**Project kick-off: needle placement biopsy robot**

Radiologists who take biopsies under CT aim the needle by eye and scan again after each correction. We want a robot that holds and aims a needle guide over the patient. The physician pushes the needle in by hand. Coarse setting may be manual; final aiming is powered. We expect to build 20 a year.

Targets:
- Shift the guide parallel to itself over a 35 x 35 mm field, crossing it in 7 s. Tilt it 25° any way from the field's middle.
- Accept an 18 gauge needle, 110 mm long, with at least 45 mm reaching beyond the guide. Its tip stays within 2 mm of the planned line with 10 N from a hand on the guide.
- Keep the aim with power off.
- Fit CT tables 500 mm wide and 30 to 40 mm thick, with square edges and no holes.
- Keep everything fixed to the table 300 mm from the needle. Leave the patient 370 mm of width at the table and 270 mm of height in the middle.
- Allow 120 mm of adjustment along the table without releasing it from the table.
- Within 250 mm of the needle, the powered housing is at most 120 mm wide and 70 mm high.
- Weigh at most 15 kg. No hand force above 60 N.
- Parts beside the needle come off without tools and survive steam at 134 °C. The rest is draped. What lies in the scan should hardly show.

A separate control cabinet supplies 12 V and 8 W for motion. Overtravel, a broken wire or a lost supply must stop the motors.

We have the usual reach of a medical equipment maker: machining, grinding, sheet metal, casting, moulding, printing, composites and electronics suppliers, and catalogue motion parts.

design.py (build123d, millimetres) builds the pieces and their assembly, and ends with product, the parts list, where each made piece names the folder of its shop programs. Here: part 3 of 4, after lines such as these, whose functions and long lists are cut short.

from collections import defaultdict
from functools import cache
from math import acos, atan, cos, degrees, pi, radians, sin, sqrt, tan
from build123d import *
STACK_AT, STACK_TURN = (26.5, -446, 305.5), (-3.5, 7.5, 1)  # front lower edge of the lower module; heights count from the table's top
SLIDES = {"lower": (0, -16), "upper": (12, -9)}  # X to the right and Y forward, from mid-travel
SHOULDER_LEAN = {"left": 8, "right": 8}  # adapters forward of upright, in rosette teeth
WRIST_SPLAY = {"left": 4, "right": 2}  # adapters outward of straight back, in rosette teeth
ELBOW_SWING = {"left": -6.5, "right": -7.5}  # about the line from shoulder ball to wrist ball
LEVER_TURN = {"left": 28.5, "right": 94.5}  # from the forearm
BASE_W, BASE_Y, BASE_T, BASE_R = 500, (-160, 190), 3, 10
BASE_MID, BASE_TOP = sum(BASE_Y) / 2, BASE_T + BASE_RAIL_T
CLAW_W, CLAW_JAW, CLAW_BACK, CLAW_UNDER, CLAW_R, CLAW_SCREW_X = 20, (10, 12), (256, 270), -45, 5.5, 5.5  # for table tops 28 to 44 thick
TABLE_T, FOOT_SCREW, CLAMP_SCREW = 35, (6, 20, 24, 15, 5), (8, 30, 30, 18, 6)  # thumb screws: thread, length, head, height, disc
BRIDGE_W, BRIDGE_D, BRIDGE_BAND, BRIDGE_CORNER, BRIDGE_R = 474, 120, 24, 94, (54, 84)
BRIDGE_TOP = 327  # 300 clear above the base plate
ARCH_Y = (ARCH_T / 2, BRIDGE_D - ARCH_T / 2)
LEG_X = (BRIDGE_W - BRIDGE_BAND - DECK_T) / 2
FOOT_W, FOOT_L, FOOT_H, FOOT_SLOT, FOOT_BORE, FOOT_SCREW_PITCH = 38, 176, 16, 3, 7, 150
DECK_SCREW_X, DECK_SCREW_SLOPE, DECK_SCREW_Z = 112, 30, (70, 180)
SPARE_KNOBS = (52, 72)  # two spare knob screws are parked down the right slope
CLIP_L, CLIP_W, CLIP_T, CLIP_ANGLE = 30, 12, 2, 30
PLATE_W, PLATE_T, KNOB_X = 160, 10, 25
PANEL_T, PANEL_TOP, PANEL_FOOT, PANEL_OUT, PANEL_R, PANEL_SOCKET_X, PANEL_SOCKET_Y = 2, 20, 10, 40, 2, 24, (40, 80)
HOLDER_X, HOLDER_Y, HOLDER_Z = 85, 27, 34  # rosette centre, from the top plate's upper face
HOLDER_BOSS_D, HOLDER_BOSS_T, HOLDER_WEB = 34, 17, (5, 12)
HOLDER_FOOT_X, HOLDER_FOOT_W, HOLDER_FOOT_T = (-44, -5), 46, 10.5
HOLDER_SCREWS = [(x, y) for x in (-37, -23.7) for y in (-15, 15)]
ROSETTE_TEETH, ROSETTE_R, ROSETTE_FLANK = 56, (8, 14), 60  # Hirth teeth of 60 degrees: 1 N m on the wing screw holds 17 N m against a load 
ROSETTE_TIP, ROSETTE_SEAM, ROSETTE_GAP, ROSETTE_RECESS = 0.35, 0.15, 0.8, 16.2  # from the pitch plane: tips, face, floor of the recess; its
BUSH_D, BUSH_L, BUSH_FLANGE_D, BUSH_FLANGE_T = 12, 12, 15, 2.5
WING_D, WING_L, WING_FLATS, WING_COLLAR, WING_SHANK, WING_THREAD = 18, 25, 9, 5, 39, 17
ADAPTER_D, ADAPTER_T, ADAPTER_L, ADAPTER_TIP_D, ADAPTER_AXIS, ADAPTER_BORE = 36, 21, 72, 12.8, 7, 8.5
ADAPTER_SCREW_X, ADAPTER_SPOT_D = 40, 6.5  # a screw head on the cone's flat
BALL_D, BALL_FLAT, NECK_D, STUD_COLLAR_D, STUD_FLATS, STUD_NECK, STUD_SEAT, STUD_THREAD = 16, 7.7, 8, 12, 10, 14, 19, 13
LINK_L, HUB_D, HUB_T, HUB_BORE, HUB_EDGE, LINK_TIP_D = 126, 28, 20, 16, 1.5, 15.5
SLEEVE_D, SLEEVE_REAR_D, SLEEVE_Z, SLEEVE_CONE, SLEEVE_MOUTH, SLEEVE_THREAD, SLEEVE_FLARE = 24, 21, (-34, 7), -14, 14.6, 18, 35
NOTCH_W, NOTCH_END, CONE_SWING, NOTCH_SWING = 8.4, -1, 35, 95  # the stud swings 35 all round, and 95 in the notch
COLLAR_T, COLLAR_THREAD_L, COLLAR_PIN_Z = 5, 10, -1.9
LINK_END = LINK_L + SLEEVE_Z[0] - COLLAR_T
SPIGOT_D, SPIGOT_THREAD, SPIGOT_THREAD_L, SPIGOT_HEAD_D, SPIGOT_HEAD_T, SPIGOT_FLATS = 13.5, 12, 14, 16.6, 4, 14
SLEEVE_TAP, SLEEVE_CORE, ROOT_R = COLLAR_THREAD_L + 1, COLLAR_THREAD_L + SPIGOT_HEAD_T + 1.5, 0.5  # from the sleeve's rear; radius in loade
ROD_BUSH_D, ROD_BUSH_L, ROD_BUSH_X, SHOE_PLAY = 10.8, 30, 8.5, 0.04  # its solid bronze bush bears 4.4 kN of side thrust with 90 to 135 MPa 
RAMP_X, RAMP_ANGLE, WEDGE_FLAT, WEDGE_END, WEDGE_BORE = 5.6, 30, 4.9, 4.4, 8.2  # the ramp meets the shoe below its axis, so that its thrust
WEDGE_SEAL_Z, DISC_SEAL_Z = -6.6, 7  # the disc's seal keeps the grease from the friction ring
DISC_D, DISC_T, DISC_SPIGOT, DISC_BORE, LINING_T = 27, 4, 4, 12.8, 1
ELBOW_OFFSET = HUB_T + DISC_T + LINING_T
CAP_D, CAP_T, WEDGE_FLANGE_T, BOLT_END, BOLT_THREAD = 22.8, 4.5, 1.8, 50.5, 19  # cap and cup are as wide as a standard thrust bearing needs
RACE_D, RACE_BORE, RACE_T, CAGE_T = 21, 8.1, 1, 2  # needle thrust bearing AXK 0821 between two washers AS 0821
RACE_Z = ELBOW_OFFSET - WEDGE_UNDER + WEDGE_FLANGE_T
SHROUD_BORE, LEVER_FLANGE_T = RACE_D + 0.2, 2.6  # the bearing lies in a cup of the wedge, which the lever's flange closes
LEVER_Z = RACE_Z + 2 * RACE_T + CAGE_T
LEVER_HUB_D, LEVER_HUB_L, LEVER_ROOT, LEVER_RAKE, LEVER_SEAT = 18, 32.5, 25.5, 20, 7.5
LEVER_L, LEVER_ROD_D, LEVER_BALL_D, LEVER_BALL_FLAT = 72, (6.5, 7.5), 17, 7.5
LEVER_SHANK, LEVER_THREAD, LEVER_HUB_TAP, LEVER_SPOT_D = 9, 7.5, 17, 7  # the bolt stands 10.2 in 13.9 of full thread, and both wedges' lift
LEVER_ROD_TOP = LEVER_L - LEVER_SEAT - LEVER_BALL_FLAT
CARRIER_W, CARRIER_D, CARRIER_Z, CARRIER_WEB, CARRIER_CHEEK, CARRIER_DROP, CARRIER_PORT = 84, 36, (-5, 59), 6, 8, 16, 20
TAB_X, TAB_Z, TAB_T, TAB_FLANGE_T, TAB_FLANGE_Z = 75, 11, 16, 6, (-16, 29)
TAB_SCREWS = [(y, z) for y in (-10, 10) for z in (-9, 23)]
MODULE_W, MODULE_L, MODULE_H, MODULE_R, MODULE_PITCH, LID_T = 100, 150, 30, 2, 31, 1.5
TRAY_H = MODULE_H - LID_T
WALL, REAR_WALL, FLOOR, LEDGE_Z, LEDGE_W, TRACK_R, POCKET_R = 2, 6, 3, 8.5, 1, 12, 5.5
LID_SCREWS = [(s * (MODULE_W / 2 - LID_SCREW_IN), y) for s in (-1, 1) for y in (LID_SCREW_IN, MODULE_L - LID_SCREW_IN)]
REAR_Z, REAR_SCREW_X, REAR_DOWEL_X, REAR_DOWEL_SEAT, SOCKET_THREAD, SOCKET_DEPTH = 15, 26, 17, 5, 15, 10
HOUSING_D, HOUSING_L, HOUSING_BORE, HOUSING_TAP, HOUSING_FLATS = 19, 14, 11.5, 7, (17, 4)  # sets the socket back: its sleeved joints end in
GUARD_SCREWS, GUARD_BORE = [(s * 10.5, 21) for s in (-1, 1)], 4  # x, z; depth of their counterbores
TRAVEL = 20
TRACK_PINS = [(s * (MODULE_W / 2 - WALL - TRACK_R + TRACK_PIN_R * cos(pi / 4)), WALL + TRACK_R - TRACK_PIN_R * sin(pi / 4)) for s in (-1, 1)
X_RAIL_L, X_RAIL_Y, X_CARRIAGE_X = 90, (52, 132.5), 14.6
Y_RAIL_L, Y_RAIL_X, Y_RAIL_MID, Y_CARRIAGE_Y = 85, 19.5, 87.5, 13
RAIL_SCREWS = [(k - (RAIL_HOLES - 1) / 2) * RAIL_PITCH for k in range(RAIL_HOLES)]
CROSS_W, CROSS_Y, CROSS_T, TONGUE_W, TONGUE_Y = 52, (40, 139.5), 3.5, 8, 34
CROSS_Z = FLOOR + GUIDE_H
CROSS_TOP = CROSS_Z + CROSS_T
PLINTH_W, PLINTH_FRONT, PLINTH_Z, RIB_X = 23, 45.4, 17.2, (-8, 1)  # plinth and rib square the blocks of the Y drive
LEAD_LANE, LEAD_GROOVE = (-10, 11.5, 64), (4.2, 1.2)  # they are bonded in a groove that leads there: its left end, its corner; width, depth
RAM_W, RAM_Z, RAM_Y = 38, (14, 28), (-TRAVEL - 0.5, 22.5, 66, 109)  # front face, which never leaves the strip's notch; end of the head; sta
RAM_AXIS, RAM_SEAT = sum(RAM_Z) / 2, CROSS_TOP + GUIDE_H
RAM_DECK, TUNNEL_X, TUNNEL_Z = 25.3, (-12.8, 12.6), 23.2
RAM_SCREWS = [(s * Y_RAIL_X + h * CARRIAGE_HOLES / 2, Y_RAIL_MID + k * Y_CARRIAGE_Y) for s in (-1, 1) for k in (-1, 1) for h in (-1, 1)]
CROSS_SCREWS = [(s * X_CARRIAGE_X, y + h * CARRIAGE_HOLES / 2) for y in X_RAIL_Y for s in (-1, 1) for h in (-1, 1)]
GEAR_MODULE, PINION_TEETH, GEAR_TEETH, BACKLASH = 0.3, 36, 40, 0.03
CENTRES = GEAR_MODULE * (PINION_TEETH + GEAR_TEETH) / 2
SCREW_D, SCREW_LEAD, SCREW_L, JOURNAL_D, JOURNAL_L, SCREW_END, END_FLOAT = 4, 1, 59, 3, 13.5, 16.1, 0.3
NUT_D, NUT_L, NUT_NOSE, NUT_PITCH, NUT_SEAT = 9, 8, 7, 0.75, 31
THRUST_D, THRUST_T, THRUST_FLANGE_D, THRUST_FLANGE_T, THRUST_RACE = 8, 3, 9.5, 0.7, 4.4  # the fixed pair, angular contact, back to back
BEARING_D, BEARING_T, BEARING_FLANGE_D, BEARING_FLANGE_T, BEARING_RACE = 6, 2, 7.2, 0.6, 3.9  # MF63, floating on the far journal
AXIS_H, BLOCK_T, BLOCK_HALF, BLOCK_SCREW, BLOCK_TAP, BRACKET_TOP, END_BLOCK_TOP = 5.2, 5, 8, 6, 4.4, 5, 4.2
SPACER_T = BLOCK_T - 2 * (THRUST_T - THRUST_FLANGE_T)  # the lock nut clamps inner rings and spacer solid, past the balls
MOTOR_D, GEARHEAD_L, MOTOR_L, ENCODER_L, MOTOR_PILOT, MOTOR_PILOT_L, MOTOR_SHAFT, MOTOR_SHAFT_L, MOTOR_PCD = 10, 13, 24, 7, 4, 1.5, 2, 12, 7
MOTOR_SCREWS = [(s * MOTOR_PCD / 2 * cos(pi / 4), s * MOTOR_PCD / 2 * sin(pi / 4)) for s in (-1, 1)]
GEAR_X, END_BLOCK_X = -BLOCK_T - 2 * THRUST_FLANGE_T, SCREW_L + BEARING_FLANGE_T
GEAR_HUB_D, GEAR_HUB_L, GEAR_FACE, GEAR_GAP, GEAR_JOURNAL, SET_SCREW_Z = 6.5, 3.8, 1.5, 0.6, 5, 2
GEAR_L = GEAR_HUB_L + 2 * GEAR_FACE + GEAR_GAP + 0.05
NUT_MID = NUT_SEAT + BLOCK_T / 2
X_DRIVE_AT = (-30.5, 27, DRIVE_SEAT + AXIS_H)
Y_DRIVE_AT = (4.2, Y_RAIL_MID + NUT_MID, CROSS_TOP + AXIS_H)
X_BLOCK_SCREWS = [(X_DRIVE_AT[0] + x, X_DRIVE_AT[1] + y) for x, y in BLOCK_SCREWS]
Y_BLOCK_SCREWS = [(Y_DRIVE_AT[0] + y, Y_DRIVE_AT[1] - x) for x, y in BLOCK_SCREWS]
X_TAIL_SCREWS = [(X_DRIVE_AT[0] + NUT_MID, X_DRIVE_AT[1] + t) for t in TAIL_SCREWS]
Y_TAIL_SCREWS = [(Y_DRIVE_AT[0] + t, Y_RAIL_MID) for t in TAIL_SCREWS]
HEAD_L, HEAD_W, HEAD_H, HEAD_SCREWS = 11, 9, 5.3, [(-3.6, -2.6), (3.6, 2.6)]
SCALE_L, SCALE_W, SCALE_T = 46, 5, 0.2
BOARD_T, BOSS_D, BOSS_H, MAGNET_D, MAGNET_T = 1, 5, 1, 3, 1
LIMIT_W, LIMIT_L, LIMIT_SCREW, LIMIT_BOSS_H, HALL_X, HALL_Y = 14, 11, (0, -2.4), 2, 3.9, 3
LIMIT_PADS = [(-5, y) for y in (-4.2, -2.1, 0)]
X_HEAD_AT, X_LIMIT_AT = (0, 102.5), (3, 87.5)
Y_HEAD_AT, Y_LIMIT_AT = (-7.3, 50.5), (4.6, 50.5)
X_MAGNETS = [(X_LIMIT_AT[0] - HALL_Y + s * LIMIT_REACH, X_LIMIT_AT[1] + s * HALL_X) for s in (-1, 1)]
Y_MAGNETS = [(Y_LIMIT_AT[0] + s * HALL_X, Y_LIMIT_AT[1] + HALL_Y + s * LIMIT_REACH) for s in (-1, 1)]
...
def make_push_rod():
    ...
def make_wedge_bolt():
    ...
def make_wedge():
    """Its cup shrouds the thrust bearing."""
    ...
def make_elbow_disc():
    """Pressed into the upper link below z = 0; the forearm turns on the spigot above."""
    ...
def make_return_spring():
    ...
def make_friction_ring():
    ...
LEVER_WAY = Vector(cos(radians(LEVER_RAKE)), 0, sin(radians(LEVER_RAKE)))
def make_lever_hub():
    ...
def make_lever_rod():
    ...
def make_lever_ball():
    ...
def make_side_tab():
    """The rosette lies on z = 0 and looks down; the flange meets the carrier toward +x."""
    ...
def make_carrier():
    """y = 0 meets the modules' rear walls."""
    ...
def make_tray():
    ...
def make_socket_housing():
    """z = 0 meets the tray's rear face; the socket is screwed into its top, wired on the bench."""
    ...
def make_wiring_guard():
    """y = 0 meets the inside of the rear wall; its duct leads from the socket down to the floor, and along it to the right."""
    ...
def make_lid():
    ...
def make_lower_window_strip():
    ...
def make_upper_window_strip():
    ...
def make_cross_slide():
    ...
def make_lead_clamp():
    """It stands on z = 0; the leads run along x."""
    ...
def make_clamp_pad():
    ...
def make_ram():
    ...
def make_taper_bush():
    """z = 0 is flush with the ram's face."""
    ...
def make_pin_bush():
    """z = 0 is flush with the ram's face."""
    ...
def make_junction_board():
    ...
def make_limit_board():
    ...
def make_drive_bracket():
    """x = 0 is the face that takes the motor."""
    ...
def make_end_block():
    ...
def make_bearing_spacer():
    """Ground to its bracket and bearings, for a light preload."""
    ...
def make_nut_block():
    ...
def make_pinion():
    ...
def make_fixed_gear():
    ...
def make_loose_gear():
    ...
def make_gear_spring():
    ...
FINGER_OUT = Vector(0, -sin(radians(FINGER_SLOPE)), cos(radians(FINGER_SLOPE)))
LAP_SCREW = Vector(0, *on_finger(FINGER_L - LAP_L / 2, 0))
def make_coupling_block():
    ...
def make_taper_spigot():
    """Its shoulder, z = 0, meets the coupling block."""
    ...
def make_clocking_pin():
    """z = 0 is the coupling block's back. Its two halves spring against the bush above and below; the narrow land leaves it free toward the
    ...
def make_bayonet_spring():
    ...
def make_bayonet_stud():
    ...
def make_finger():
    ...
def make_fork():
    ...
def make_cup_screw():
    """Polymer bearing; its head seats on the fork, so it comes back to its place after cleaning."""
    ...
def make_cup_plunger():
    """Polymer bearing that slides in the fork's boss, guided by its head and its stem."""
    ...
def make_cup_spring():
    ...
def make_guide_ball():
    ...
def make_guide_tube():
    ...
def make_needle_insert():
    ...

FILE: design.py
@cache
def make_motor():
    """Gearhead, motor and encoder along -z from the front face."""
    r, pilot, motor, encoder = MOTOR_D / 2, MOTOR_PILOT / 2 - 0.01, -GEARHEAD_L, -GEARHEAD_L - MOTOR_L
    with BuildPart() as case:
        revolve(half_section((0, 1), (pilot, 1), (pilot, 0), (r, 0), (r, motor + 0.3), (r - 0.3, motor), (r, motor - 0.3), (r, encoder), (r - 0.2, encoder), (r - 0.2, encoder - ENCODER_L), (0, encoder - ENCODER_L)))
        holes([(0, 0, 1)], UP, MOTOR_SHAFT + 0.06, 7)
        holes(level(MOTOR_SCREWS, 0), UP, 1.6, 2.5)
    return case.part


@cache
def make_motor_shaft():
    r = MOTOR_SHAFT / 2
    with BuildPart() as shaft:
        revolve(half_section((0, -5.95), (r, -5.95), (r, MOTOR_SHAFT_L - 0.2), (r - 0.2, MOTOR_SHAFT_L), (0, MOTOR_SHAFT_L)))
        block(-r, r, r - 0.2, r, 6, MOTOR_SHAFT_L, Mode.SUBTRACT)
    return shaft.part


@cache
def make_reading_head():
    with BuildPart() as head:
        Box(HEAD_L, HEAD_W, HEAD_H, align=ON_FLOOR)
        block(-1.5, 1.5, -1.5, 1.5, HEAD_H - 0.3, HEAD_H, Mode.SUBTRACT)  # window
        holes(level(HEAD_SCREWS, HEAD_H), UP, CLEAR[1.6], HEAD_H)
        holes(level(HEAD_SCREWS, HEAD_H), UP, *COUNTERBORE)
    return head.part


@cache
def make_scale():
    with BuildPart() as tape:
        block(-SCALE_L / 2, SCALE_L / 2, -SCALE_W / 2, SCALE_W / 2, -SCALE_T, 0)
    return tape.part


def keyed_nose(key, play=0):
    """Sketch of a plug's nose with its two keys, at its end."""
    d, end = KEY_NOSE
    with BuildSketch(Plane.XY.offset(end - 6 * play)) as sketch:
        Circle(d / 2 + play)
        with PolarLocations(d / 2, 2, -KEY_ANGLE[key] / 2, KEY_ANGLE[key], endpoint=True):
            Rectangle(1.4 + 2 * play, 1 + 2 * play)
    return sketch.sketch


def mating_face(key, plane=Plane.XY):
    """The threaded bore and the keyways that take a plug."""
    holes([plane.from_local_coords((0, 0, 4))], plane.z_dir, 12, 7)
    extrude(plane * keyed_nose(key, 0.1), amount=-KEY_NOSE[1], dir=plane.z_dir, mode=Mode.SUBTRACT)


@cache
def make_socket(key):
    """Its flange stands on z = 0."""
    with BuildPart() as socket:
        revolve(half_section((0, 4), (9, 4), (9, 0), (SOCKET_THREAD / 2, 0), (SOCKET_THREAD / 2, -6), (5, -6), (5, -SOCKET_DEPTH), (0, -SOCKET_DEPTH)))
        flats(16, 1, 4)
        mating_face(key)
    return socket.part


@cache
def make_coupler(key):
    """A sealed feed-through, its flange on z = 0: the module's cable plugs in from above, and the cabinet's from below."""
    with BuildPart() as coupler:
        revolve(half_section((0, 4), (9, 4), (9, 0), (SOCKET_THREAD / 2, 0), (SOCKET_THREAD / 2, -COUPLER_L), (0, -COUPLER_L)))
        flats(16, 1, 4)
        mating_face(key)
        mating_face(key, Plane(origin=(0, 0, 4 - COUPLER_L), x_dir=RIGHT, z_dir=DOWN))
    return coupler.part


@cache
def make_plug(key):
    with BuildPart() as plug:
        revolve(half_section((0, -2.5), (6, -2.5), (6, 4), (8, 4), (8, 15), (7, 16), (7, 30), (4.5, PLUG_L), (0, PLUG_L)))
        extrude(keyed_nose(key), amount=-KEY_NOSE[1], dir=UP)
    return plug.part


@cache
def make_needle():
    """z = 0 is the hub's nose; the hub has a 6 % Luer cone, closed by the stylet's cap."""
    r = NEEDLE_D / 2
    with BuildPart() as needle:
        revolve(half_section((0, -NEEDLE_L), (r, 3 - NEEDLE_L), (r, 0), (0, 0)))
    return needle.part


@cache
def make_needle_hub():
    with BuildPart() as hub:
        revolve(half_section((0, 0), (1.8, 0), (2.4, 6), (3.8, 7), (3.8, 9), (3.2, 10), (3.8, 19), (5, 20), (5.5, 30), (4.5, 32), (0, 32)))
        with Locations((0, 0, 9)), PolarLocations(3.2, 4):  # finger ribs
            Box(2, 0.8, 11, align=ON_FLOOR)
        with Locations((0, 0, 22)), PolarLocations(5.6, 8):  # flutes of the cap
            Cylinder(0.9, 10, align=ON_FLOOR, mode=Mode.SUBTRACT)
    return hub.part


@cache
def make_depth_marker():
    r = MARKER_D / 2
    with BuildPart() as marker:
        revolve(half_section((0.55, 0), (r, 0), (r, MARKER_L - 1), (r - 0.5, MARKER_L), (0.55, MARKER_L)))
    return marker.part


# ==== Layout: where each copy stands, what it moves with, and the order in which it goes in ============================
places, bodies = defaultdict(list), {"frame": []}
joins, joints, loops, couples, drives, stops, bends, springs, cables = ([] for _ in range(9))


def copy(piece, body, at):
    places[piece].append(at)
    name = f"{piece}-{len(places[piece])}"
    bodies.setdefault(body, []).append(name)
    return name


def copies(piece, body, spots):
    return [copy(piece, body, at) for at in spots]


def point(at, spot=(0, 0, 0)):
    return (at * Pos(spot)).position


def way(at, direction):
    return point(at, direction) - point(at)


def put(names, at=None, direction=UP, travel=30):
    step = {"put": [names] if isinstance(names, str) else names}
    return {**step, "from": list(way(at, direction)), "travel": travel} if at else step


def group(name, steps, at, direction=UP, travel=30):
    return [{"group": name, "steps": steps}, put("@" + name, at, direction, travel)]


def locked(*pairs):
    """Threads that are set with thread locker."""
    joins.extend([*pair, "glue"] for pair in pairs)


def screws(piece, body, at, spots, out, travel=30):
    return put(copies(piece, body, [at * facing(spot, out) for spot in spots]), at, out, travel)


def joint(name, kind, on, moves, at, axis, **more):
    joints.append({"name": name, "type": kind, "on": on, "moves": moves, "at": list(point(at)), "axis": list(way(at, axis)), **more})


def frame(origin, x, z):
    return Plane(origin=origin, x_dir=x, z_dir=z).location


WORLD = Pos(0, 0, TABLE_T + CLAMP_SCREW[1] + CLAMP_SCREW[3])  # the table's top, above the heads of the claws' screws
STACK = WORLD * Location(STACK_AT, STACK_TURN)
ALONG, AGAINST = frame((0, 0, 0), BACK, RIGHT), frame((0, 0, 0), FRONT, LEFT)  # z along and against a drive unit's x


def bearing(kind, at, fixed, turning, housing):
    sunk = THRUST_T - THRUST_FLANGE_T if kind == "Fixed bearing" else BEARING_T - BEARING_FLANGE_T
    rings = [copy(f"{kind} outer ring", fixed, at), copy(f"{kind} inner ring", turning, at * Pos(0, 0, -sunk))]
    joins.append([rings[0], housing, "press"])
    return put(rings, at, UP, 20)


def drive_unit(axis, at, fixed, moving, shift):
    """Motor, split gear and ball screw of one axis, with the nut so far from mid-travel."""
    spindle, rotor = f"{axis} screw", f"{axis} motor"
    face, gear_at = at * Pos(-THRUST_FLANGE_T, -CENTRES), at * Pos(GEAR_X) * AGAINST
    pinion_at = at * Pos(GEAR_X, -CENTRES) * AGAINST * Rot(0, 0, 180 / PINION_TEETH)
    bracket = copy("Drive bracket", fixed, at * Pos(-THRUST_FLANGE_T))
    end_block = copy("End block", fixed, at * Pos(END_BLOCK_X))
    motor = [copy("Gear motor", fixed, face * AGAINST * Rot(0, 0, 90)), copy("Motor shaft", rotor, face * AGAINST * Rot(0, 0, 180 / PINION_TEETH))]
    screw = [copy("Ball screw", spindle, at * ALONG), copy("Ball nut", moving, at * Pos(NUT_SEAT + shift) * ALONG)]
    pinion, gear = copy("Pinion", rotor, pinion_at), copy("Fixed gear", spindle, gear_at)
    loose_z = GEAR_HUB_L + GEAR_FACE + GEAR_GAP
    spring = copy("Gear spring", spindle, gear_at * Pos(0, 0, loose_z - GEAR_GAP / 2))
    loose = copy("Loose gear", spindle, gear_at * Pos(0, 0, loose_z))
    nut_block, lock_nut = copy("Nut block", moving, at * Pos(NUT_SEAT + shift)), copy("Lock nut", spindle, gear_at * Pos(0, 0, GEAR_L + 0.5))
    grubs = [copy("Set screw", body, hub * facing((0, tip, SET_SCREW_Z), BACK)) for body, hub, tip in ((rotor, pinion_at, MOTOR_SHAFT / 2 + 1.8), (spindle, gear_at, JOURNAL_D / 2 + 1.7))]
    locked((screw[1], nut_block), (lock_nut, screw[0]), (grubs[0], pinion), (grubs[1], gear))
    buffers = copies("Buffer", spindle, [at * Pos(x) * ALONG for x in (1, SCREW_L - 1)])
    spacer = copy("Bearing spacer", spindle, at * Pos(-THRUST_T - SPACER_T) * ALONG)
    steps = [put(bracket), bearing("Fixed bearing", at * Pos(-THRUST_FLANGE_T) * ALONG, fixed, spindle, bracket),
             put(motor, at, RIGHT), screws("Screw M1.6x5", fixed, face, [(COUNTERBORE[1] - BLOCK_T, y, z) for y, z in MOTOR_SCREWS], LEFT),
             *group(f"{axis} spindle", [put(screw), put(buffers[0], at, LEFT), put(nut_block, at, RIGHT, 60), put(buffers[1], at, RIGHT)], at, RIGHT, 70),
             put(spacer, at, LEFT), bearing("Fixed bearing", at * Pos(-THRUST_FLANGE_T - BLOCK_T) * AGAINST, fixed, spindle, bracket),
             put(pinion, at, LEFT), put(grubs[0], pinion_at, BACK), put(gear, at, LEFT), put(spring, at, LEFT), put(loose, at, LEFT),
             put(copy("Washer M2.5", spindle, gear_at * Pos(0, 0, GEAR_L)), at, LEFT), put(lock_nut, at, LEFT), put(grubs[1], gear_at, BACK),
             *group(f"{axis} end bearing", [put(end_block), bearing("Bearing", at * Pos(END_BLOCK_X) * AGAINST, fixed, spindle, end_block)], at, RIGHT)]
    joint(axis, "slide", fixed, moving, at * Pos(NUT_MID + shift), RIGHT, range=[-TRAVEL - shift, TRAVEL - shift])
    joint(spindle, "hinge", fixed, spindle, at, RIGHT)
    joint(rotor, "hinge", fixed, rotor, face, RIGHT)
    couples.append({"follows": spindle, "drive": axis, "ratio": -360 / SCREW_LEAD, "between": screw, "unit": True})
    couples.append({"follows": rotor, "drive": spindle, "ratio": -GEAR_TEETH / PINION_TEETH, "between": [pinion, gear]})
    # 19 mN m x 40 / 36 on a lead of 1 give 100 N at an efficiency of 0.75; the controller holds the current to 40 N.
    drives.append({"joint": axis, "by": motor, "rated": 40, "peak": 100, "speed": 6.7, "brake": False})
    return group(f"{axis} drive", steps, at, UP, 40)


def guides(piece, fixed, moving, rails, carriage_at):
    """Profile rails, each with two carriages, screwed on from beneath: the first against its shoulder, the second run parallel to it."""
    steps = []
    for at in rails:
        steps.append(put([copy(piece, fixed, at), *copies("Carriage", moving, [at * Pos(x) for x in carriage_at])], at, UP, 40))
    return steps


def sensors(body, at, head_at, limit_at, z, turn):
    head, board = at * Pos(*head_at, z) * Rot(0, 0, turn), at * Pos(*limit_at, z + LIMIT_BOSS_H) * Rot(0, 0, 90 - turn)
    return [put(copy("Reading head", body, head), at, UP, 40), screws("Screw M1.6x6", body, head, level(HEAD_SCREWS, HEAD_H - COUNTERBORE[1]), UP, 40),
            put(copy("Limit board", body, board), at, UP, 40), screws("Screw M2x5", body, board, [(*LIMIT_SCREW, BOARD_T)], UP, 40)]


def targets(host, body, scale_at, magnets_at, at):
    """Tape scale and limit magnets, bonded under a slide."""
    stuck = [copy("Tape scale", body, scale_at), *copies("Magnet", body, [at * Pos(spot) for spot in magnets_at])]
    joins.extend([name, host, "glue"] for name in stuck)
    return put(stuck, at, DOWN)


def lead(d, finish, leaving, arriving, *legs):
    """A cable along legs (body, place, points); it leaves and arrives in the given directions of the first and the last place."""
    owners, spots = zip(*[(body, point(at, spot)) for body, at, route in legs for spot in route])
    ways = [way(legs[0][1], leaving), *[b - a for a, b in zip(spots, spots[2:])], way(legs[-1][1], arriving)]
    cables.append({"d": d, "finish": finish, "through": [[body, list(spot), list(direction.normalized())] for body, spot, direction in zip(owners, spots, ways)]})


def module_leads(at, cross, x):
    """The trunks from the socket to the junction board, and flat leads from there; all pass the rails' ends and can be laid in with their plugs on."""
    plug = {name: Vector(BOARD_AT[0] + edge * BOARD_W / 2, BOARD_AT[1] + y, PLUG_Z) for name, (edge, y) in BOARD_PLUGS.items()}
    motor_l, pad, (left, lane, across) = GEARHEAD_L + MOTOR_L + ENCODER_L - THRUST_FLANGE_T, Vector(*LIMIT_PADS[0], LIMIT_BOSS_H + BOARD_T + 0.3), LEAD_LANE
    for name, (d, route) in TRUNKS.items():
        lead(d, "grey plastic", FRONT, LEFT, ("stack", at, [*route, plug[name]]))
    lead(0.8, "grey plastic", RIGHT, LEFT, ("stack", at, [Vector(X_DRIVE_AT) + (motor_l, -CENTRES, 0), *X_MOTOR_WAY, plug["X motor"]]))
    lead(0.6, "black plastic", RIGHT, RIGHT, ("stack", at, [(X_HEAD_AT[0] + HEAD_L / 2, X_HEAD_AT[1], FLOOR + 2), plug["X head"]]))
    lead(0.6, "black plastic", RIGHT, RIGHT, ("stack", at, [Vector(*X_LIMIT_AT, FLOOR) + pad.rotate(Axis.Z, 90), plug["X limit"] - (3.5, 3.5, 0), plug["X limit"]]))
    riders = {"Y motor": (FRONT, [Vector(Y_DRIVE_AT) - (CENTRES, motor_l, 0), (left + 3, across + 3, CROSS_TOP + 1)]),
              "Y head": (BACK, [(Y_HEAD_AT[0], Y_HEAD_AT[1] + HEAD_L / 2, PLINTH_Z + 2), (left + 3, across - 2, CROSS_TOP + 1.5)]),
              "Y limit": (FRONT, [Vector(*Y_LIMIT_AT, PLINTH_Z) + pad, *Y_LIMIT_WAY])}
    for k, (name, (leaving, start)) in enumerate(riders.items()):
        layer = (k + 0.5) * LEAD_T
        r, z, (clamp, middle) = LOOP_R - CLAMP_SLOT[0] / 2 + layer, CROSS_TOP - LEAD_GROOVE[1] + layer, LOOP_AT
        held = lambda side: [(clamp - side * step * CLAMP_L / 2, middle + side * r, LOOP_Z) for step in (-1.3, -1, 1, 1.3)]
        groove = [(left + 6, across, z), (lane - 2, across, z), (lane, across + 2, z), (lane, middle + r - 6, z), (lane, middle + r - 2, z), (lane, middle + r, z - 2), (lane - 2, middle + r, LOOP_Z)]
        loop = [(clamp - CLAMP_L / 2 - LOOP_RUN + x / 2 - r * sin(turn * pi / 4), middle + r * cos(turn * pi / 4), LOOP_Z) for turn in range(5)]
        lead(LEAD_T, "#b9772a plastic", leaving, RIGHT, (cross, at * Pos(x), [*start, *groove, *held(1)[:3]]), ("stack", at, [*loop, *held(-1)[1:], plug[name] - (3, 0, 0), plug[name]]))


def lead_clamp(name, body, at, host_t):
    """Its pad is glued in and the leads are pushed home on the bench; it is screwed on through its host."""
    clamp, pad = copy("Lead clamp", body, at), copy("Clamp pad", body, at * frame((0, CLAMP_SLOT[0] / 2, CLAMP_H - CLAMP_SLOT[1] / 2), RIGHT, FRONT))
    joins.append([pad, clamp, "glue"])
    return [*group(name, [put(clamp), put(pad, at)], at, UP, 40), screws("Pan screw M2x5", body, at, level(CLAMP_SCREWS, -host_t), DOWN)]


def braided_cables():
    """Each cable's red, screened core runs from plug to plug. Metal braid guards it, under a black sleeve down the bridge; the upper braid begins in a grey shrink sleeve."""
    for (name, at), y in zip(MODULES.items(), PANEL_SOCKET_Y):
        start, end = (0, MODULE_L + HOUSING_L + PLUG_L, REAR_Z), (-BRIDGE_W / 2 - PANEL_SOCKET_X, y, DECK_SCREW_Z[0] + PANEL_TOP + PLUG_L)
        loop, near = CABLE_LOOPS[name], CABLE_NEAR[name]
        lead(CORE_D, "#e8421c plastic", BACK, DOWN, ("stack", at, [start]), ("stack", WORLD, loop[:near]), ("bridge", WORLD, [*loop[near:], *CABLE_TAILS[name], end]))
        route = cables[-1]["through"]
        cables.append({"d": BRAID_D, "finish": "#a79f86 nickel", "through": route[1 if name == "upper" else 0:]})
        cables.append({"d": BRAID_D + 1, "finish": "black plastic", "through": route[len(loop):]})
        if name == "upper":
            cables.append({"d": BRAID_D + 0.6, "finish": "#a9aaa6 plastic", "through": route[1:3]})


def socket_place(at):
    return at * facing((0, MODULE_L + HOUSING_L, REAR_Z), BACK)


def inlet(name, at):
    """The keyed socket in its housing, and the guard over its cores."""
    housing, socket = copy("Socket housing", "stack", socket_place(at) * Pos(0, 0, -HOUSING_L)), copy(f"Socket {CHANNELS[name]}", "stack", socket_place(at))
    return [*group(f"{name} inlet", [put(housing), put(socket, at, BACK)], at, BACK), put(copy("Wiring guard", "stack", at * Pos(0, MODULE_L - REAR_WALL)), at, UP, 40),
            screws("Pan screw M2x5", "stack", at, [(x, MODULE_L - GUARD_BORE, z) for x, z in GUARD_SCREWS], BACK)]


def module(name, at):
    (x, y), cross, output = SLIDES[name], f"{name} cross slide", f"{name} ram"
    cross_at, ram_at = at * Pos(x), at * Pos(x, -y)
    tray, slide, ram = copy("Tray", "stack", at), copy("Cross slide", cross, cross_at), copy("Ram", output, ram_at)
    strip = copy(f"{name.title()} window strip", "stack", at)
    pins = copies("Dowel 3x24", "stack", [at * Pos(spot) for spot in TRACK_PINS])
    bushes = [copy(piece, output, ram_at * facing((across, RAM_Y[0], RAM_AXIS), FRONT)) for piece, across in (("Taper bush", 0), ("Pin bush", COUPLING_PIN_X))]
    joins.extend([*[[bush, ram, "press"] for bush in bushes], *[[pin, tray, "press"] for pin in pins]])
    bends.append([strip, ram])
    module_leads(at, cross, x)
    board_at = at * Pos(*BOARD_AT, FLOOR + BOSS_H)
    long, short = "Pan screw M2x5", "Pan screw M2x4"
    steps = [put(tray), put(pins, at, DOWN), *guides("X rail", "stack", cross, [at * Pos(0, ry, FLOOR) for ry in X_RAIL_Y], (x - X_CARRIAGE_X, x + X_CARRIAGE_X)),
             screws(long, "stack", at, [(rx, ry, PAN_UNDER) for rx in RAIL_SCREWS for ry in X_RAIL_Y], DOWN),
             *drive_unit(f"{name} X", at * Pos(X_DRIVE_AT), "stack", cross, x), screws(short, "stack", at, level(X_BLOCK_SCREWS, PAN_UNDER), DOWN),
             put(copy("Junction board", "stack", board_at), at, UP, 40), screws("Screw M2x5", "stack", board_at, level(BOARD_SCREWS, BOARD_T), UP, 40),
             *sensors("stack", at, X_HEAD_AT, X_LIMIT_AT, FLOOR, 0), *inlet(name, at)]
    # The cross slide is held over the tray's edge on the 76 of its loop while its leads are plugged in and clamped to the floor, and is then lowered.
    steps += [*lead_clamp(f"{name} floor clamp", "stack", at * Pos(*FLOOR_CLAMP_AT, FLOOR) * Rot(0, 0, 180), FLOOR - PAN_UNDER),
              *group(cross, [put(slide), *lead_clamp(f"{name} slide clamp", cross, cross_at * Pos(*SLIDE_CLAMP_AT, CROSS_Z) * Rot(0, 180, 0), CROSS_T - PAN_OVER),
                             *guides("Y rail", cross, output, [cross_at * Pos(s * Y_RAIL_X, Y_RAIL_MID, CROSS_TOP) * Rot(0, 0, 90) for s in (-1, 1)], (-y - Y_CARRIAGE_Y, Y_CARRIAGE_Y - y)),
                             screws(long, cross, cross_at, [(s * Y_RAIL_X, Y_RAIL_MID + ry, CROSS_Z + PAN_UNDER) for s in (-1, 1) for ry in RAIL_SCREWS], DOWN),
                             *drive_unit(f"{name} Y", cross_at * Pos(Y_DRIVE_AT) * Rot(0, 0, -90), cross, output, y),
                             screws(long, cross, cross_at, level(Y_BLOCK_SCREWS, CROSS_Z + PAN_UNDER), DOWN), *sensors(cross, cross_at, Y_HEAD_AT, Y_LIMIT_AT, PLINTH_Z, 90),
                             targets(slide, cross, cross_at * Pos(*X_HEAD_AT, CROSS_Z), level(X_MAGNETS, CROSS_Z - MAGNET_T / 2), cross_at)], at, UP, 40),
              screws("Pan screw M2x3", cross, cross_at, level(CROSS_SCREWS, CROSS_TOP - PAN_CARRIAGE), UP, 40),
              screws(short, cross, cross_at, level(X_TAIL_SCREWS, CROSS_TOP - PAN_OVER), UP, 40), put(strip, at, UP, 40),
              *group(output, [put(ram), put(bushes, ram_at, FRONT),
                              targets(ram, output, ram_at * Pos(*Y_HEAD_AT, TUNNEL_Z) * Rot(0, 0, 90), level(Y_MAGNETS, TUNNEL_Z - MAGNET_T / 2), ram_at)], at, UP, 40),
              screws("Screw M2x8", output, ram_at, level(RAM_SCREWS + Y_TAIL_SCREWS, RAM_DECK), UP),
              put(copy("Lid", "stack", at * Pos(0, 0, TRAY_H)), at), screws("Countersunk screw M2x6", "stack", at, level(LID_SCREWS, MODULE_H), UP)]
    return group(f"{name} module", steps, at, FRONT, 40)


def coupling_place(name):
    x, y = SLIDES[name]
    return MODULES[name] * Pos(x, RAM_Y[0] - COUPLING_GAP - COUPLING_T - y, RAM_AXIS)


def sprung_cup(body, at):
    """Spring and plunger go in through the cup screw's hole."""
    coil = copy("Cup spring", body, at * Pos(0, 0, PLUNGER_BACK))
    springs.append({"copy": coil, "from": [body, list(point(at, (0, 0, PLUNGER_BACK)))], "to": [body, list(point(at, (0, 0, PLUNGER_BACK + CUP_COIL_FITTED)))]})
    return [put(coil, at, DOWN), put(copy("Cup plunger", body, at), at, DOWN), put(copy("E-clip", body, at * Pos(0, 0, E_CLIP_Z)), at, LEFT, 10)]


def finger(name):
    at, body, key = coupling_place(name), f"{name} ram", f"{name} bayonet"
    coupling, bar, fork = copy("Coupling block", body, at), copy("Finger", body, at), copy("Fork", body, at)
    pins = [copy("Taper spigot", body, at * facing((0, COUPLING_T, 0), BACK)), copy("Clocking pin", body, at * frame((COUPLING_PIN_X, COUPLING_T, 0), UP, BACK))]
    stud_at, ram = at * frame((BAYONET_X, BAYONET_SINK, 0), DOWN, FRONT), bodies[body][0]
    coil, stud = copy("Bayonet spring", body, stud_at * Pos(0, 0, -COIL_FITTED)), copy("Bayonet stud", key, stud_at)
    catch = copy("Bayonet pin", key, stud_at * facing((-BAYONET_PIN_L / 2, 0, BAYONET_PIN_Z), RIGHT))
    joins.extend([[bar, coupling, "glue"], [fork, bar, "glue"], [catch, stud, "press"], *[[pin, coupling, "press"] for pin in pins]])
    joint(key, "turn-slide", body, key, stud_at, UP, range={"slide": [-BAYONET_PUSH, 0], "turn": [0, BAYONET_OPEN]}, holds_by=[catch, ram], after={f"{key}.slide": -BAYONET_PUSH})
    stops.extend([{"joint": f"{key}.slide", "at": -BAYONET_PUSH, "between": [stud, ram]}, {"joint": f"{key}.slide", "at": 0, "between": [catch, ram]},
                  {"joint": f"{key}.turn", "at": BAYONET_OPEN, "between": [catch, ram]}])
    springs.append({"copy": coil, "from": [body, list(point(stud_at, (0, 0, -COIL_FITTED)))], "to": [key, list(point(stud_at))]})
    steps = [put(coupling), put(pins, at, BACK), put(bar, at, FRONT), put(fork, at, -FINGER_OUT), screws("Button screw M2.5x6", body, at, [LAP_SCREW], FINGER_OUT),
             *sprung_cup(body, at * facing((0, -GUIDE_REACH, -GUIDE_DROP), RIGHT)), put(coil, at, FRONT), put(stud, at, FRONT)]
    # The pin is pressed in on the bench, which makes the stud captive; it enters by the keyhole with a push and a quarter turn
    return [*group(f"{name} finger", steps, at, FRONT, 30), put(catch, at, DOWN, 15)]


def needle_guide():
    centres = {name: coupling_place(name) * Pos(0, -GUIDE_REACH, -GUIDE_DROP) for name in MODULES}
    low, high = point(centres["lower"]), point(centres["upper"])
    axis = (high - low).normalized()
    at = frame(low, way(STACK, BACK).cross(axis), axis)
    tube, fast, sliding = copy("Guide tube", "guide", at), copy("Guide ball", "guide", at), copy("Guide ball", "sliding ball", at * Pos(0, 0, (high - low).length))
    insert, head = copy("Needle insert", "guide", at), copy("Insert head", "guide", at * Pos(0, 0, TUBE_Z[1]))
    marker = copy("Depth marker", "depth marker", at * Pos(0, 0, TUBE_Z[1] + GRIP_H))
    needle = [copy(piece, "needle", at * Pos(0, 0, NEEDLE_HUB_Z)) for piece in ("Needle", "Needle hub")]
    joins.extend([[fast, tube, "glue"], [insert, head, "glue"], [head, tube, "press"]])
    right, forward = (degrees(atan((upper - lower) / MODULE_PITCH)) for lower, upper in zip(*SLIDES.values()))
    joint("guide", "ball", "lower ram", "guide", centres["lower"], UP,
          range={"tilt": [forward - GUIDE_TILT, forward + GUIDE_TILT], "lean": [right - GUIDE_TILT, right + GUIDE_TILT], "turn": [-180, 180]})
    joint("guide slide", "slide", "guide", "sliding ball", at, UP, range=[GUIDE_BALL_D - (high - low).length, TUBE_Z[1] - SKIRT_L - GUIDE_BALL_END - (high - low).length])
    loops.append({"type": "ball", "between": ["sliding ball", "upper ram"], "at": list(high), "axis": list(axis)})
    depth = NEEDLE_HUB_Z - TUBE_Z[1] - GRIP_H - MARKER_L
    joint("needle feed", "slide", "guide", "needle", at, UP, range=[-depth, 0], comes_out=True, holds_by="hand", after={"depth marker": depth})
    joint("depth marker", "slide", "needle", "depth marker", at, UP, range=[0, depth], holds_by=[marker, needle[0]])
    stops.extend([{"joint": "needle feed", "at": -depth, "between": [marker, head]}, {"joint": "depth marker", "at": depth, "between": [marker, needle[1]]}])
    return [{"group": "guide", "steps": [put(tube), put(fast, at, DOWN), put(sliding, at, UP)]}, {"put": ["@guide"], "path": [list(way(STACK, LEFT) * 0.5), list(way(STACK, FRONT) * 40)]},
            *[screws("Cup screw", f"{name} ram", centres[name], [(0, 0, 0)], LEFT, 12) for name in MODULES],
            *group("insert", [put(head), put(insert, at, DOWN)], at, UP, 60),
            *group("needle", [put(needle), put(marker, at, DOWN, 70)], at, UP, 110)]


MODULES = {"lower": STACK, "upper": STACK * Pos(0, 0, MODULE_PITCH)}
SIDES = {"left": -1, "right": 1}


def rosette_half(piece, body, at, bush_at):
    """A holder or side tab, with its threaded bush pressed in."""
    half, bush = copy(piece, body, at), copy("Threaded bush", body, at * bush_at)
    joins.append([bush, half, "press"])
    return [put(half), put(bush, at * bush_at)]


def holder_place(side):
    return WORLD * Pos(SIDES[side] * HOLDER_X, HOLDER_Y, BRIDGE_TOP + PLATE_T + HOLDER_Z) * Rot(0, 0, 90 - 90 * SIDES[side])


def tab_place(side):
    return STACK * Pos(SIDES[side] * TAB_X, MODULE_L + ADAPTER_D / 2, TAB_Z) * Rot(0, 0, 90 + 90 * SIDES[side])


def adapter_places(side):
    s, lean, splay = SIDES[side], SHOULDER_LEAN[side] * 2 * pi / ROSETTE_TEETH, WRIST_SPLAY[side] * 2 * pi / ROSETTE_TEETH
    return (frame(point(holder_place(side)), (0, -sin(lean), cos(lean)), (-s, 0, 0)),
            frame(point(tab_place(side)), way(STACK, (s * sin(splay), cos(splay), 0)), way(STACK, UP)))

def stack():
    at = STACK * Pos(0, MODULE_L)
    carrier = copy("Carrier", "stack", at)
    dowels = copies("Dowel 3x10", "stack", [base * facing((s * REAR_DOWEL_X, MODULE_L + REAR_DOWEL_SEAT, REAR_Z), FRONT) for base in MODULES.values() for s in (-1, 1)])
    joins.extend([dowel, carrier, "press"] for dowel in dowels)
    steps = [put(carrier), put(dowels, at, FRONT)]
    for name, base in MODULES.items():
        steps += [*module(name, base), screws("Screw M4x12", "stack", base, [(s * REAR_SCREW_X, MODULE_L + CARRIER_WEB, REAR_Z) for s in (-1, 1)], BACK, 50)]
    for side in SIDES:
        tab = tab_place(side)
        steps += [*group(f"{side} tab", rosette_half("Side tab", "stack", tab, Pos(0, 0, TAB_T)), tab, LEFT),
                  screws("Screw M5x14", "stack", tab, [(TAB_X - CARRIER_W / 2 - TAB_FLANGE_T, y, z) for y, z in TAB_SCREWS], LEFT, 70)]
    return group("stack", steps, STACK, UP, 200)


def half_arm(name, at, body, adapter_at, adapter_body):
    """A link with its push rod, ball joint and adapter. Returns its steps, and the copies that grip."""
    sleeve_body, centre, stud_way = f"{name} sleeve", point(at, (LINK_L, 0, 0)), way(adapter_at, LEFT)
    along = way(at, RIGHT)
    notch = (stud_way - along * stud_way.dot(along)).normalized()
    socket_at, end = frame(centre, notch, along), at * Pos(LINK_END) * ALONG
    link, spigot = copy("Link", body, at), copy("Link spigot", body, end)
    collar, sleeve = copy("Swivel collar", sleeve_body, socket_at * Pos(0, 0, SLEEVE_Z[0])), copy("Socket sleeve", sleeve_body, socket_at)
    stud, cup = copy("Ball stud", adapter_body, frame(centre, way(adapter_at, BACK), stud_way)), copy("Pressure cup", body, at * Pos(LINK_L) * ALONG)
    adapter, bush = copy("Adapter", adapter_body, adapter_at), copy("Rod bush", body, at * Pos(ROD_BUSH_X) * ALONG)
    joins.append([bush, link, "press"])
    locked((spigot, link), (collar, sleeve), (stud, adapter))
    swung = {**put(stud, socket_at, DOWN, 70), "turn": {"at": list(centre), "axis": list(stud_way.cross(along).normalized()), "angle": stud_way.get_angle(along)}}
    steps = [put(link), put(bush, at, RIGHT, 90), put(copy("Push shoe", body, at * ALONG), at, RIGHT, 90), put(collar, at, RIGHT), put(spigot, at, RIGHT), put(copy("Push rod", body, at), at, RIGHT, 120),
             *group(f"{name} socket", [put(sleeve), swung, put(cup, socket_at, DOWN, 40)], at, RIGHT, 40), put(adapter, adapter_at, LEFT),
             screws("Screw M3x6", adapter_body, adapter_at, [(ADAPTER_SCREW_X, 0, -ROSETTE_GAP)], UP, 10)]
    return steps, dict(link=link, spigot=spigot, collar=collar, stud=stud, cup=cup, socket=socket_at, swing=stud_way.get_angle(along), stud_at=frame(centre, notch.cross(along), stud_way))


def arm(side):
    s, (base_at, tip_at) = SIDES[side], adapter_places(side)
    shoulder, wrist = (point(at, (ADAPTER_L + STUD_SEAT, 0, -ADAPTER_AXIS)) for at in (base_at, tip_at))
    span = wrist - shoulder
    line, outward = span.normalized(), Vector(s, 0, 0)
    square = (outward - line * outward.dot(line)).normalized().rotate(Axis((0, 0, 0), line), ELBOW_SWING[side])
    axis = line * (ELBOW_OFFSET / span.length) + square * sqrt(1 - (ELBOW_OFFSET / span.length) ** 2)
    chord = span - axis * ELBOW_OFFSET
    elbow = shoulder + chord / 2 + axis.cross(chord).normalized() * -s * sqrt(LINK_L**2 - chord.length**2 / 4)
    upper_at, fore_at = frame(elbow, shoulder - elbow, axis), frame(elbow + axis * ELBOW_OFFSET, wrist - elbow - axis * ELBOW_OFFSET, -axis)
    upper, fore, clamp, lever = (f"{side} {part}" for part in ("upper arm", "forearm", "clamp", "lever"))
    upper_steps, first = half_arm(f"{side} shoulder", upper_at, upper, base_at, "bridge")
    fore_steps, second = half_arm(f"{side} wrist", fore_at, fore, tip_at, "stack")
    disc = copy("Elbow disc", upper, upper_at * Pos(0, 0, HUB_T / 2))
    lining = copy("Friction ring", upper, upper_at * Pos(0, 0, HUB_T / 2 + DISC_T))
    hub_at = frame(point(upper_at, (0, 0, LEVER_Z)), way(fore_at, RIGHT), axis) * Rot(0, 0, LEVER_TURN[side])
    rod_at = hub_at * facing(Vector(0, 0, LEVER_ROOT) + LEVER_WAY * LEVER_SEAT, LEVER_WAY)
    bolt, hub, coil = copy("Wedge bolt", clamp, upper_at), copy("Lever hub", lever, hub_at), copy("Return spring", upper, upper_at * Pos(0, 0, WEDGE_END))
    race, cage, washer = (copy(piece, fore, upper_at * Pos(0, 0, RACE_Z + z)) for piece, z in (("Thrust washer", 0), ("Thrust cage", RACE_T), ("Thrust washer", RACE_T + CAGE_T)))
    springs.append({"copy": coil, "from": [clamp, list(point(upper_at, (0, 0, WEDGE_END)))], "to": [fore, list(point(fore_at, (0, 0, WEDGE_END)))]})
    rod, ball = copy("Lever rod", lever, rod_at), copy("Lever ball", lever, rod_at * Pos(0, 0, LEVER_L - LEVER_SEAT))
    joins.extend([[disc, first["link"], "press"], [lining, disc, "glue"], [rod, hub, "glue"]])
    locked((ball, rod))
    seal = lambda piece, body, at, z, direction=UP: put(copy(piece, body, at * Pos(0, 0, z)), at, direction, 70)
    steps = [*upper_steps, put(disc, upper_at), put(lining, upper_at), seal("Hub seal", upper, upper_at, HUB_T / 2 + DISC_SEAL_Z),
             *group(clamp, [put(bolt), seal("Hub seal", clamp, upper_at, WEDGE_SEAL_Z)], upper_at, DOWN, 80), put(coil, upper_at, UP, 60), *group(fore, fore_steps, upper_at, UP, 50),
             *group(f"{side} wedge", [put(copy("Wedge", fore, fore_at)), seal("Hub seal", fore, fore_at, WEDGE_SEAL_Z)], upper_at, UP, 50), *[put(ring, upper_at) for ring in (race, cage, washer)],
             *group(lever, [put(hub), seal("Lever seal", lever, hub_at, LEVER_FLANGE_T / 2, DOWN), put(rod, rod_at), put(ball, rod_at)], upper_at)]
    # Ranges are those of a free arm. Beyond the cone a stud moves only along its notch, and the sleeve swivels instead
    loosened, cone = {"after": {lever: 180}}, [-CONE_SWING, CONE_SWING]
    joint(f"{side} shoulder", "ball", "bridge", f"{side} shoulder sleeve", first["stud_at"], UP,
          range={"tilt": cone, "lean": [first["swing"] - NOTCH_SWING, first["swing"] + CONE_SWING], "turn": [-180, 180]}, holds_by=[first["cup"], first["stud"]], **loosened)
    joint(f"{side} shoulder swivel", "hinge", f"{side} shoulder sleeve", upper, first["socket"], UP, holds_by=[first["collar"], first["spigot"]], **loosened)
    joint(f"{side} elbow", "hinge", upper, fore, upper_at, UP, holds_by=[lining, second["link"]], **loosened)
    joint(clamp, "slide", upper, clamp, upper_at, UP, range=[-PITCH[8] / 2, 0], holds_by=[hub, washer], **loosened)
    joint(lever, "screw", clamp, lever, hub_at, UP, range=[0, 10 * 360], pitch=PITCH[8], comes_out=True, holds_by=[hub, washer])
    joint(f"{side} wrist swivel", "hinge", fore, f"{side} wrist sleeve", second["socket"], UP, holds_by=[second["collar"], second["spigot"]], **loosened)
    if side == "left":
        joint(f"{side} wrist", "ball", f"{side} wrist sleeve", "stack", second["stud_at"], UP,
              range={"tilt": [-CONE_SWING - second["swing"], NOTCH_SWING - second["swing"]], "lean": cone, "turn": [-180, 180]}, holds_by=[second["cup"], second["stud"]], **loosened)
    else:
        loops.append({"type": "ball", "between": [f"{side} wrist sleeve", "stack"], "at": list(wrist), "axis": list(way(tip_at, LEFT))})
    return [*group(f"{side} arm", steps, base_at, DOWN, 150), wing_screw("bridge", base_at)]


def wing_screw(body, adapter_at):
    return put(copy("Wing screw", body, adapter_at * Pos(0, 0, -ADAPTER_T) * Rot(180, 0, 0)), adapter_at, DOWN, 45)


def base():
    """The plate with its two rails."""
    return [put(copy("Base plate", "frame", WORLD)), put(copies("Base rail", "frame", [WORLD * Pos(s * LEG_X, BASE_MID, BASE_T) for s in (-1, 1)]), WORLD),
            screws("Countersunk screw M3x10", "frame", WORLD, level(BASE_SCREWS, 0), DOWN)]


def claws():
    """One at each corner grips the table top, and closes the end of its rail. The bridge comes off only with two of them unscrewed, once top plate and arms are lifted off."""
    steps = []
    for at in [WORLD * Pos(s * LEG_X, BASE_MID + k * CLAW_Y) * Rot(0, 0, 90 - 90 * s) for s in (-1, 1) for k in (-1, 1)]:
        steps += [put(copy("Table claw", "frame", at), at, RIGHT, 60), screws("Screw M5x18", "frame", at, [(s * CLAW_SCREW_X, 0, BASE_TOP + CLAW_JAW[0]) for s in (-1, 1)], UP),
                  screws("Clamp screw", "frame", at, [(0, 0, -TABLE_T - CLAMP_SCREW[1])], DOWN, 40)]
    return steps


def bridge():
    panel_at = WORLD * Pos(-BRIDGE_W / 2, 0, DECK_SCREW_Z[0])
    sockets = {key: panel_at * Pos(-PANEL_SOCKET_X, y, PANEL_TOP) for key, y in zip(CHANNELS.values(), PANEL_SOCKET_Y)}
    clip_at = WORLD * Pos(0, ARCH_Y[0]) * frame(CLIP_AT, Vector(BACK).cross(CLIP_OUT), CLIP_OUT)
    button = "Button screw M4x12"
    steps = [put(copies("Foot", "bridge", [WORLD * Pos(s * LEG_X, BRIDGE_D / 2, BASE_TOP) for s in (-1, 1)])), put(copies("Arch", "bridge", [WORLD * Pos(0, y) for y in ARCH_Y]), WORLD),
             screws("Screw M6x20", "bridge", WORLD, [(s * LEG_X, y, BASE_TOP + FOOT_BORE) for s in (-1, 1) for y in ARCH_Y], DOWN), put(copy("Deck", "bridge", WORLD), WORLD, UP, 320),
             *group("socket panel", [put(copy("Socket panel", "bridge", panel_at)), put([copy(f"Coupler {key}", "bridge", at) for key, at in sockets.items()], WORLD),
                                     put(copies("Socket nut", "bridge", [at * Pos(0, 0, -PANEL_T - 2.5) for at in sockets.values()]), WORLD, DOWN, 40)], WORLD, LEFT),
             *[screws(button, "bridge", WORLD, [at + out * (PANEL_T if k == 0 else 0) + Vector(0, y, 0) for y in ARCH_Y], out) for k, (at, out) in enumerate(DECK_SCREWS)],
             put(copy("Drape clip", "bridge", clip_at), clip_at), screws(button, "bridge", clip_at, [(0, 0, CLIP_T)], UP),
             screws(button, "bridge", WORLD, [CLIP_AT + Vector(0, ARCH_Y[1], 0)], CLIP_OUT)]
    steps = [*group("bridge", steps, WORLD, BACK, 240), screws("Thumb screw", "bridge", WORLD, level(FOOT_SCREWS, BASE_TOP + FOOT_SCREW[1]), UP), *claws(),
             put(copy("Top plate", "bridge", WORLD * Pos(0, 0, BRIDGE_TOP)), WORLD),
             screws("Knob screw", "bridge", WORLD, [(s * KNOB_X, y, BRIDGE_TOP + PLATE_T) for s in (-1, 1) for y in ARCH_Y], UP),
             screws("Knob screw", "bridge", WORLD, [on_slope(1, down)[0] + Vector(0, ARCH_Y[1], 0) for down in SPARE_KNOBS], on_slope(1, 0)[1])]
    for side in SIDES:
        at = holder_place(side)
        steps += [*group(f"{side} holder", rosette_half("Holder", "bridge", at, facing((-HOLDER_BOSS_T, 0, 0), LEFT)), at),
                  screws("Screw M8x20", "bridge", at, level(HOLDER_SCREWS, HOLDER_FOOT_T - HOLDER_Z), UP, 60)]
    ends = [BASE_MID - BRIDGE_D / 2 + k * (CLAW_Y - (CLAW_W + FOOT_L) / 2) for k in (-1, 1)]
    joint("bridge", "slide", "frame", "bridge", WORLD * Pos(-LEG_X, BRIDGE_D / 2, BASE_TOP), BACK, range=ends, holds_by=["Thumb screw-1", "Base rail-1"])
    stops.extend({"joint": "bridge", "at": end, "between": ["Foot-1", f"Table claw-{k + 1}"]} for k, end in enumerate(ends))
    return steps + [put([copy(f"Plug {key}", "bridge", at) for key, at in sockets.items()], WORLD)]


order = [*base(), *bridge(), *arm("left"), *arm("right"), *stack(), *[wing_screw("stack", adapter_places(side)[1]) for side in SIDES],
         put([copy(f"Plug {CHANNELS[name]}", "stack", socket_place(at)) for name, at in MODULES.items()], STACK, BACK, 40),
         *finger("lower"), *finger("upper"), *needle_guide()]
braided_cables()


AL, SHEET_AL, STAINLESS, BRONZE = "aluminium 6061-T6", "aluminium 5052-H32", "stainless steel 303", "phosphor bronze"
TEMPERED = "stainless steel 420"  # bar bought quenched and tempered, yield 650
LAMINATE = "phenolic laminate"  # for forks and tube, which lie in the scan
FINGER_AL = "aluminium 7075-T6"
SILVER, SATIN, BLACK, STEEL, CARBON, CREAM = "#d6d6d3 anodised aluminium", "#bdb9a8 anodised aluminium", "#2e2d30 anodised aluminium", "polished stainless steel", "#353338 plastic", "#f2e3b3 plastic"


def made(material, finish, *names, **more):
    return {name: {"folder": name.lower().replace(" ", "_"), "material": material, "finish": finish, "threads": THREADS.get(name, []), **more} for name in names}


def thread(male, d, start, end, pitch=None):
    return {"male": male, "d": d, "pitch": pitch or PITCH[d], "from": list(start), "to": list(end)}


def on_axis(male, d, z0, z1, pitch=None):
    return thread(male, d, (0, 0, z0), (0, 0, z1), pitch)


def unit(name, material, finish, grams, *threads):
    return {"bought": name, "material": material, "finish": finish, "grams": grams, "threads": list(threads)}


def aim(lower, upper, seconds):
    """A move of all four slides to these places from mid-travel."""
    return {"move": {f"{name} {axis}": to - now for name, goal in zip(SLIDES, (lower, upper)) for axis, to, now in zip("XY", goal, SLIDES[name])}, "seconds": seconds}


RAIL = "profile rail and carriage miniature 5, stainless, tapped from below, cut to length, 0.3 kN"
BALL_SCREW = "ground miniature ball screw and nut 4 x 1, preloaded, thread 59 long, 0.5 kN"
MOTOR = "DC gear motor 10 mm, 12 V 1.5 W, planetary 16:1, 450 rpm, 19 mN m, encoder 64 pulses, lead with keyed 6-way plug"
BEARING = "flanged ball bearing MF63, 3 x 6 x 2, stainless"
FIXED_BEARING = "flanged angular-contact ball bearing 3 x 8 x 3, stainless, matched pair, 180 N static"
CONNECTOR = "26 pins, key {}, screw-locking, IP67, 30 V 1.5 A"
NEEDLE = "biopsy needle 18 gauge x 110 with Luer hub"

THREADS = {  # where two made pieces screw together
    "Wing screw": [on_axis(True, 8, -WING_SHANK, WING_THREAD - WING_SHANK)],
    "Threaded bush": [on_axis(False, 8, BUSH_FLANGE_T, -BUSH_L)],
    "Ball stud": [on_axis(True, 8, STUD_SEAT + STUD_THREAD, STUD_SEAT)],
    "Adapter": [thread(False, 8, (ADAPTER_L, 0, -ADAPTER_AXIS), (ADAPTER_L - STUD_THREAD - 2, 0, -ADAPTER_AXIS))],
    "Swivel collar": [on_axis(True, SLEEVE_THREAD, COLLAR_THREAD_L, 0, 1)],
    "Socket sleeve": [on_axis(False, SLEEVE_THREAD, SLEEVE_Z[0], SLEEVE_Z[0] + SLEEVE_TAP, 1)],
    "Link spigot": [on_axis(True, SPIGOT_THREAD, -SPIGOT_THREAD_L, 0, 1)],
    "Link": [thread(False, SPIGOT_THREAD, (LINK_END, 0, 0), (LINK_END - SPIGOT_THREAD_L - 1.5, 0, 0), 1)],
    "Wedge bolt": [on_axis(True, 8, BOLT_END, BOLT_END - BOLT_THREAD)],
    "Lever hub": [on_axis(False, 8, 0, LEVER_HUB_TAP)],
    "Lever rod": [on_axis(True, 5, LEVER_ROD_TOP + LEVER_THREAD, LEVER_ROD_TOP)],
    "Lever ball": [on_axis(False, 5, -LEVER_BALL_FLAT, LEVER_THREAD + 1.5 - LEVER_BALL_FLAT)],
    "Cup screw": [on_axis(True, PIVOT_THREAD, FORK_GAP / 2 - 1, FORK_W / 2, PIVOT_PITCH)],
    "Fork": [thread(False, PIVOT_THREAD, (-FORK_W / 2, -GUIDE_REACH, -GUIDE_DROP), (-FORK_GAP / 2, -GUIDE_REACH, -GUIDE_DROP), PIVOT_PITCH)],
    "Socket housing": [on_axis(True, SOCKET_THREAD, -REAR_WALL, 0, 1), on_axis(False, SOCKET_THREAD, HOUSING_L, HOUSING_L - HOUSING_TAP, 1)],
    "Tray": [thread(False, SOCKET_THREAD, (0, MODULE_L, REAR_Z), (0, MODULE_L - REAR_WALL, REAR_Z), 1)],
}

if __name__ == "__main__":
    assembly = Compound(children=[
        *[at * make_base_plate() for at in places["Base plate"]],  # Base plate
        *[at * make_base_rail() for at in places["Base rail"]],  # Base rail
        *[at * make_table_claw() for at in places["Table claw"]],  # Table claw
        *[at * make_foot() for at in places["Foot"]],  # Foot
        *[at * make_arch() for at in places["Arch"]],  # Arch
        *[at * make_deck() for at in places["Deck"]],  # Deck
        *[at * make_drape_clip() for at in places["Drape clip"]],  # Drape clip
        *[at * make_socket_panel() for at in places["Socket panel"]],  # Socket panel
        *[at * make_top_plate() for at in places["Top plate"]],  # Top plate
        *[at * make_holder() for at in places["Holder"]],  # Holder
        *[at * make_threaded_bush() for at in places["Threaded bush"]],  # Threaded bush
        *[at * make_wing_screw() for at in places["Wing screw"]],  # Wing screw
        *[at * make_adapter() for at in places["Adapter"]],  # Adapter
        *[at * make_ball_stud() for at in places["Ball stud"]],  # Ball stud
        *[at * make_socket_sleeve() for at in places["Socket sleeve"]],  # Socket sleeve
        *[at * make_swivel_collar() for at in places["Swivel collar"]],  # Swivel collar
        *[at * make_link_spigot() for at in places["Link spigot"]],  # Link spigot
        *[at * make_pressure_cup() for at in places["Pressure cup"]],  # Pressure cup
        *[at * make_push_rod() for at in places["Push rod"]],  # Push rod
        *[at * make_push_shoe() for at in places["Push shoe"]],  # Push shoe
        *[at * make_rod_bush() for at in places["Rod bush"]],  # Rod bush
        *[at * make_link() for at in places["Link"]],  # Link
        *[at * make_wedge_bolt() for at in places["Wedge bolt"]],  # Wedge bolt
        *[at * make_wedge() for at in places["Wedge"]],  # Wedge
        *[at * make_elbow_disc() for at in places["Elbow disc"]],  # Elbow disc
        *[at * make_return_spring() for at in places["Return spring"]],  # Return spring
        *[at * make_friction_ring() for at in places["Friction ring"]],  # Friction ring
        *[at * make_lever_hub() for at in places["Lever hub"]],  # Lever hub
        *[at * make_lever_rod() for at in places["Lever rod"]],  # Lever rod
        *[at * make_lever_ball() for at in places["Lever ball"]],  # Lever ball
        *[at * make_side_tab() for at in places["Side tab"]],  # Side tab
        *[at * make_carrier() for at in places["Carrier"]],  # Carrier
        *[at * make_tray() for at in places["Tray"]],  # Tray
        *[at * make_socket_housing() for at in places["Socket housing"]],  # Socket housing
        *[at * make_wiring_guard() for at in places["Wiring guard"]],  # Wiring guard
        *[at * make_lid() for at in places["Lid"]],  # Lid
        *[at * make_lower_window_strip() for at in places["Lower window strip"]],  # Lower window strip
        *[at * make_upper_window_strip() for at in places["Upper window strip"]],  # Upper window strip
        *[at * make_cross_slide() for at in places["Cross slide"]],  # Cross slide
        *[at * make_lead_clamp() for at in places["Lead clamp"]],  # Lead clamp
        *[at * make_clamp_pad() for at in places["Clamp pad"]],  # Clamp pad
        *[at * make_ram() for at in places["Ram"]],  # Ram
        *[at * make_taper_bush() for at in places["Taper bush"]],  # Taper bush
        *[at * make_pin_bush() for at in places["Pin bush"]],  # Pin bush
        *[at * make_junction_board() for at in places["Junction board"]],  # Junction board
        *[at * make_limit_board() for at in places["Limit board"]],  # Limit board
        *[at * make_drive_bracket() for at in places["Drive bracket"]],  # Drive bracket
        *[at * make_end_block() for at in places["End block"]],  # End block
        *[at * make_bearing_spacer() for at in places["Bearing spacer"]],  # Bearing spacer
        *[at * make_nut_block() for at in places["Nut block"]],  # Nut block
        *[at * make_pinion() for at in places["Pinion"]],  # Pinion
        *[at * make_fixed_gear() for at in places["Fixed gear"]],  # Fixed gear
        *[at * make_loose_gear() for at in places["Loose gear"]],  # Loose gear
        *[at * make_gear_spring() for at in places["Gear spring"]],  # Gear spring
        *[at * make_coupling_block() for at in places["Coupling block"]],  # Coupling block
        *[at * make_taper_spigot() for at in places["Taper spigot"]],  # Taper spigot
        *[at * make_clocking_pin() for at in places["Clocking pin"]],  # Clocking pin
        *[at * make_bayonet_stud() for at in places["Bayonet stud"]],  # Bayonet stud
        *[at * make_bayonet_spring() for at in places["Bayonet spring"]],  # Bayonet spring
        *[at * make_finger() for at in places["Finger"]],  # Finger
        *[at * make_fork() for at in places["Fork"]],  # Fork
        *[at * make_cup_screw() for at in places["Cup screw"]],  # Cup screw
        *[at * make_cup_plunger() for at in places["Cup plunger"]],  # Cup plunger
        *[at * make_cup_spring() for at in places["Cup spring"]],  # Cup spring
        *[at * make_guide_ball() for at in places["Guide ball"]],  # Guide ball
        *[at * make_guide_tube() for at in places["Guide tube"]],  # Guide tube
        *[at * make_needle_insert() for at in places["Needle insert"]],  # Needle insert
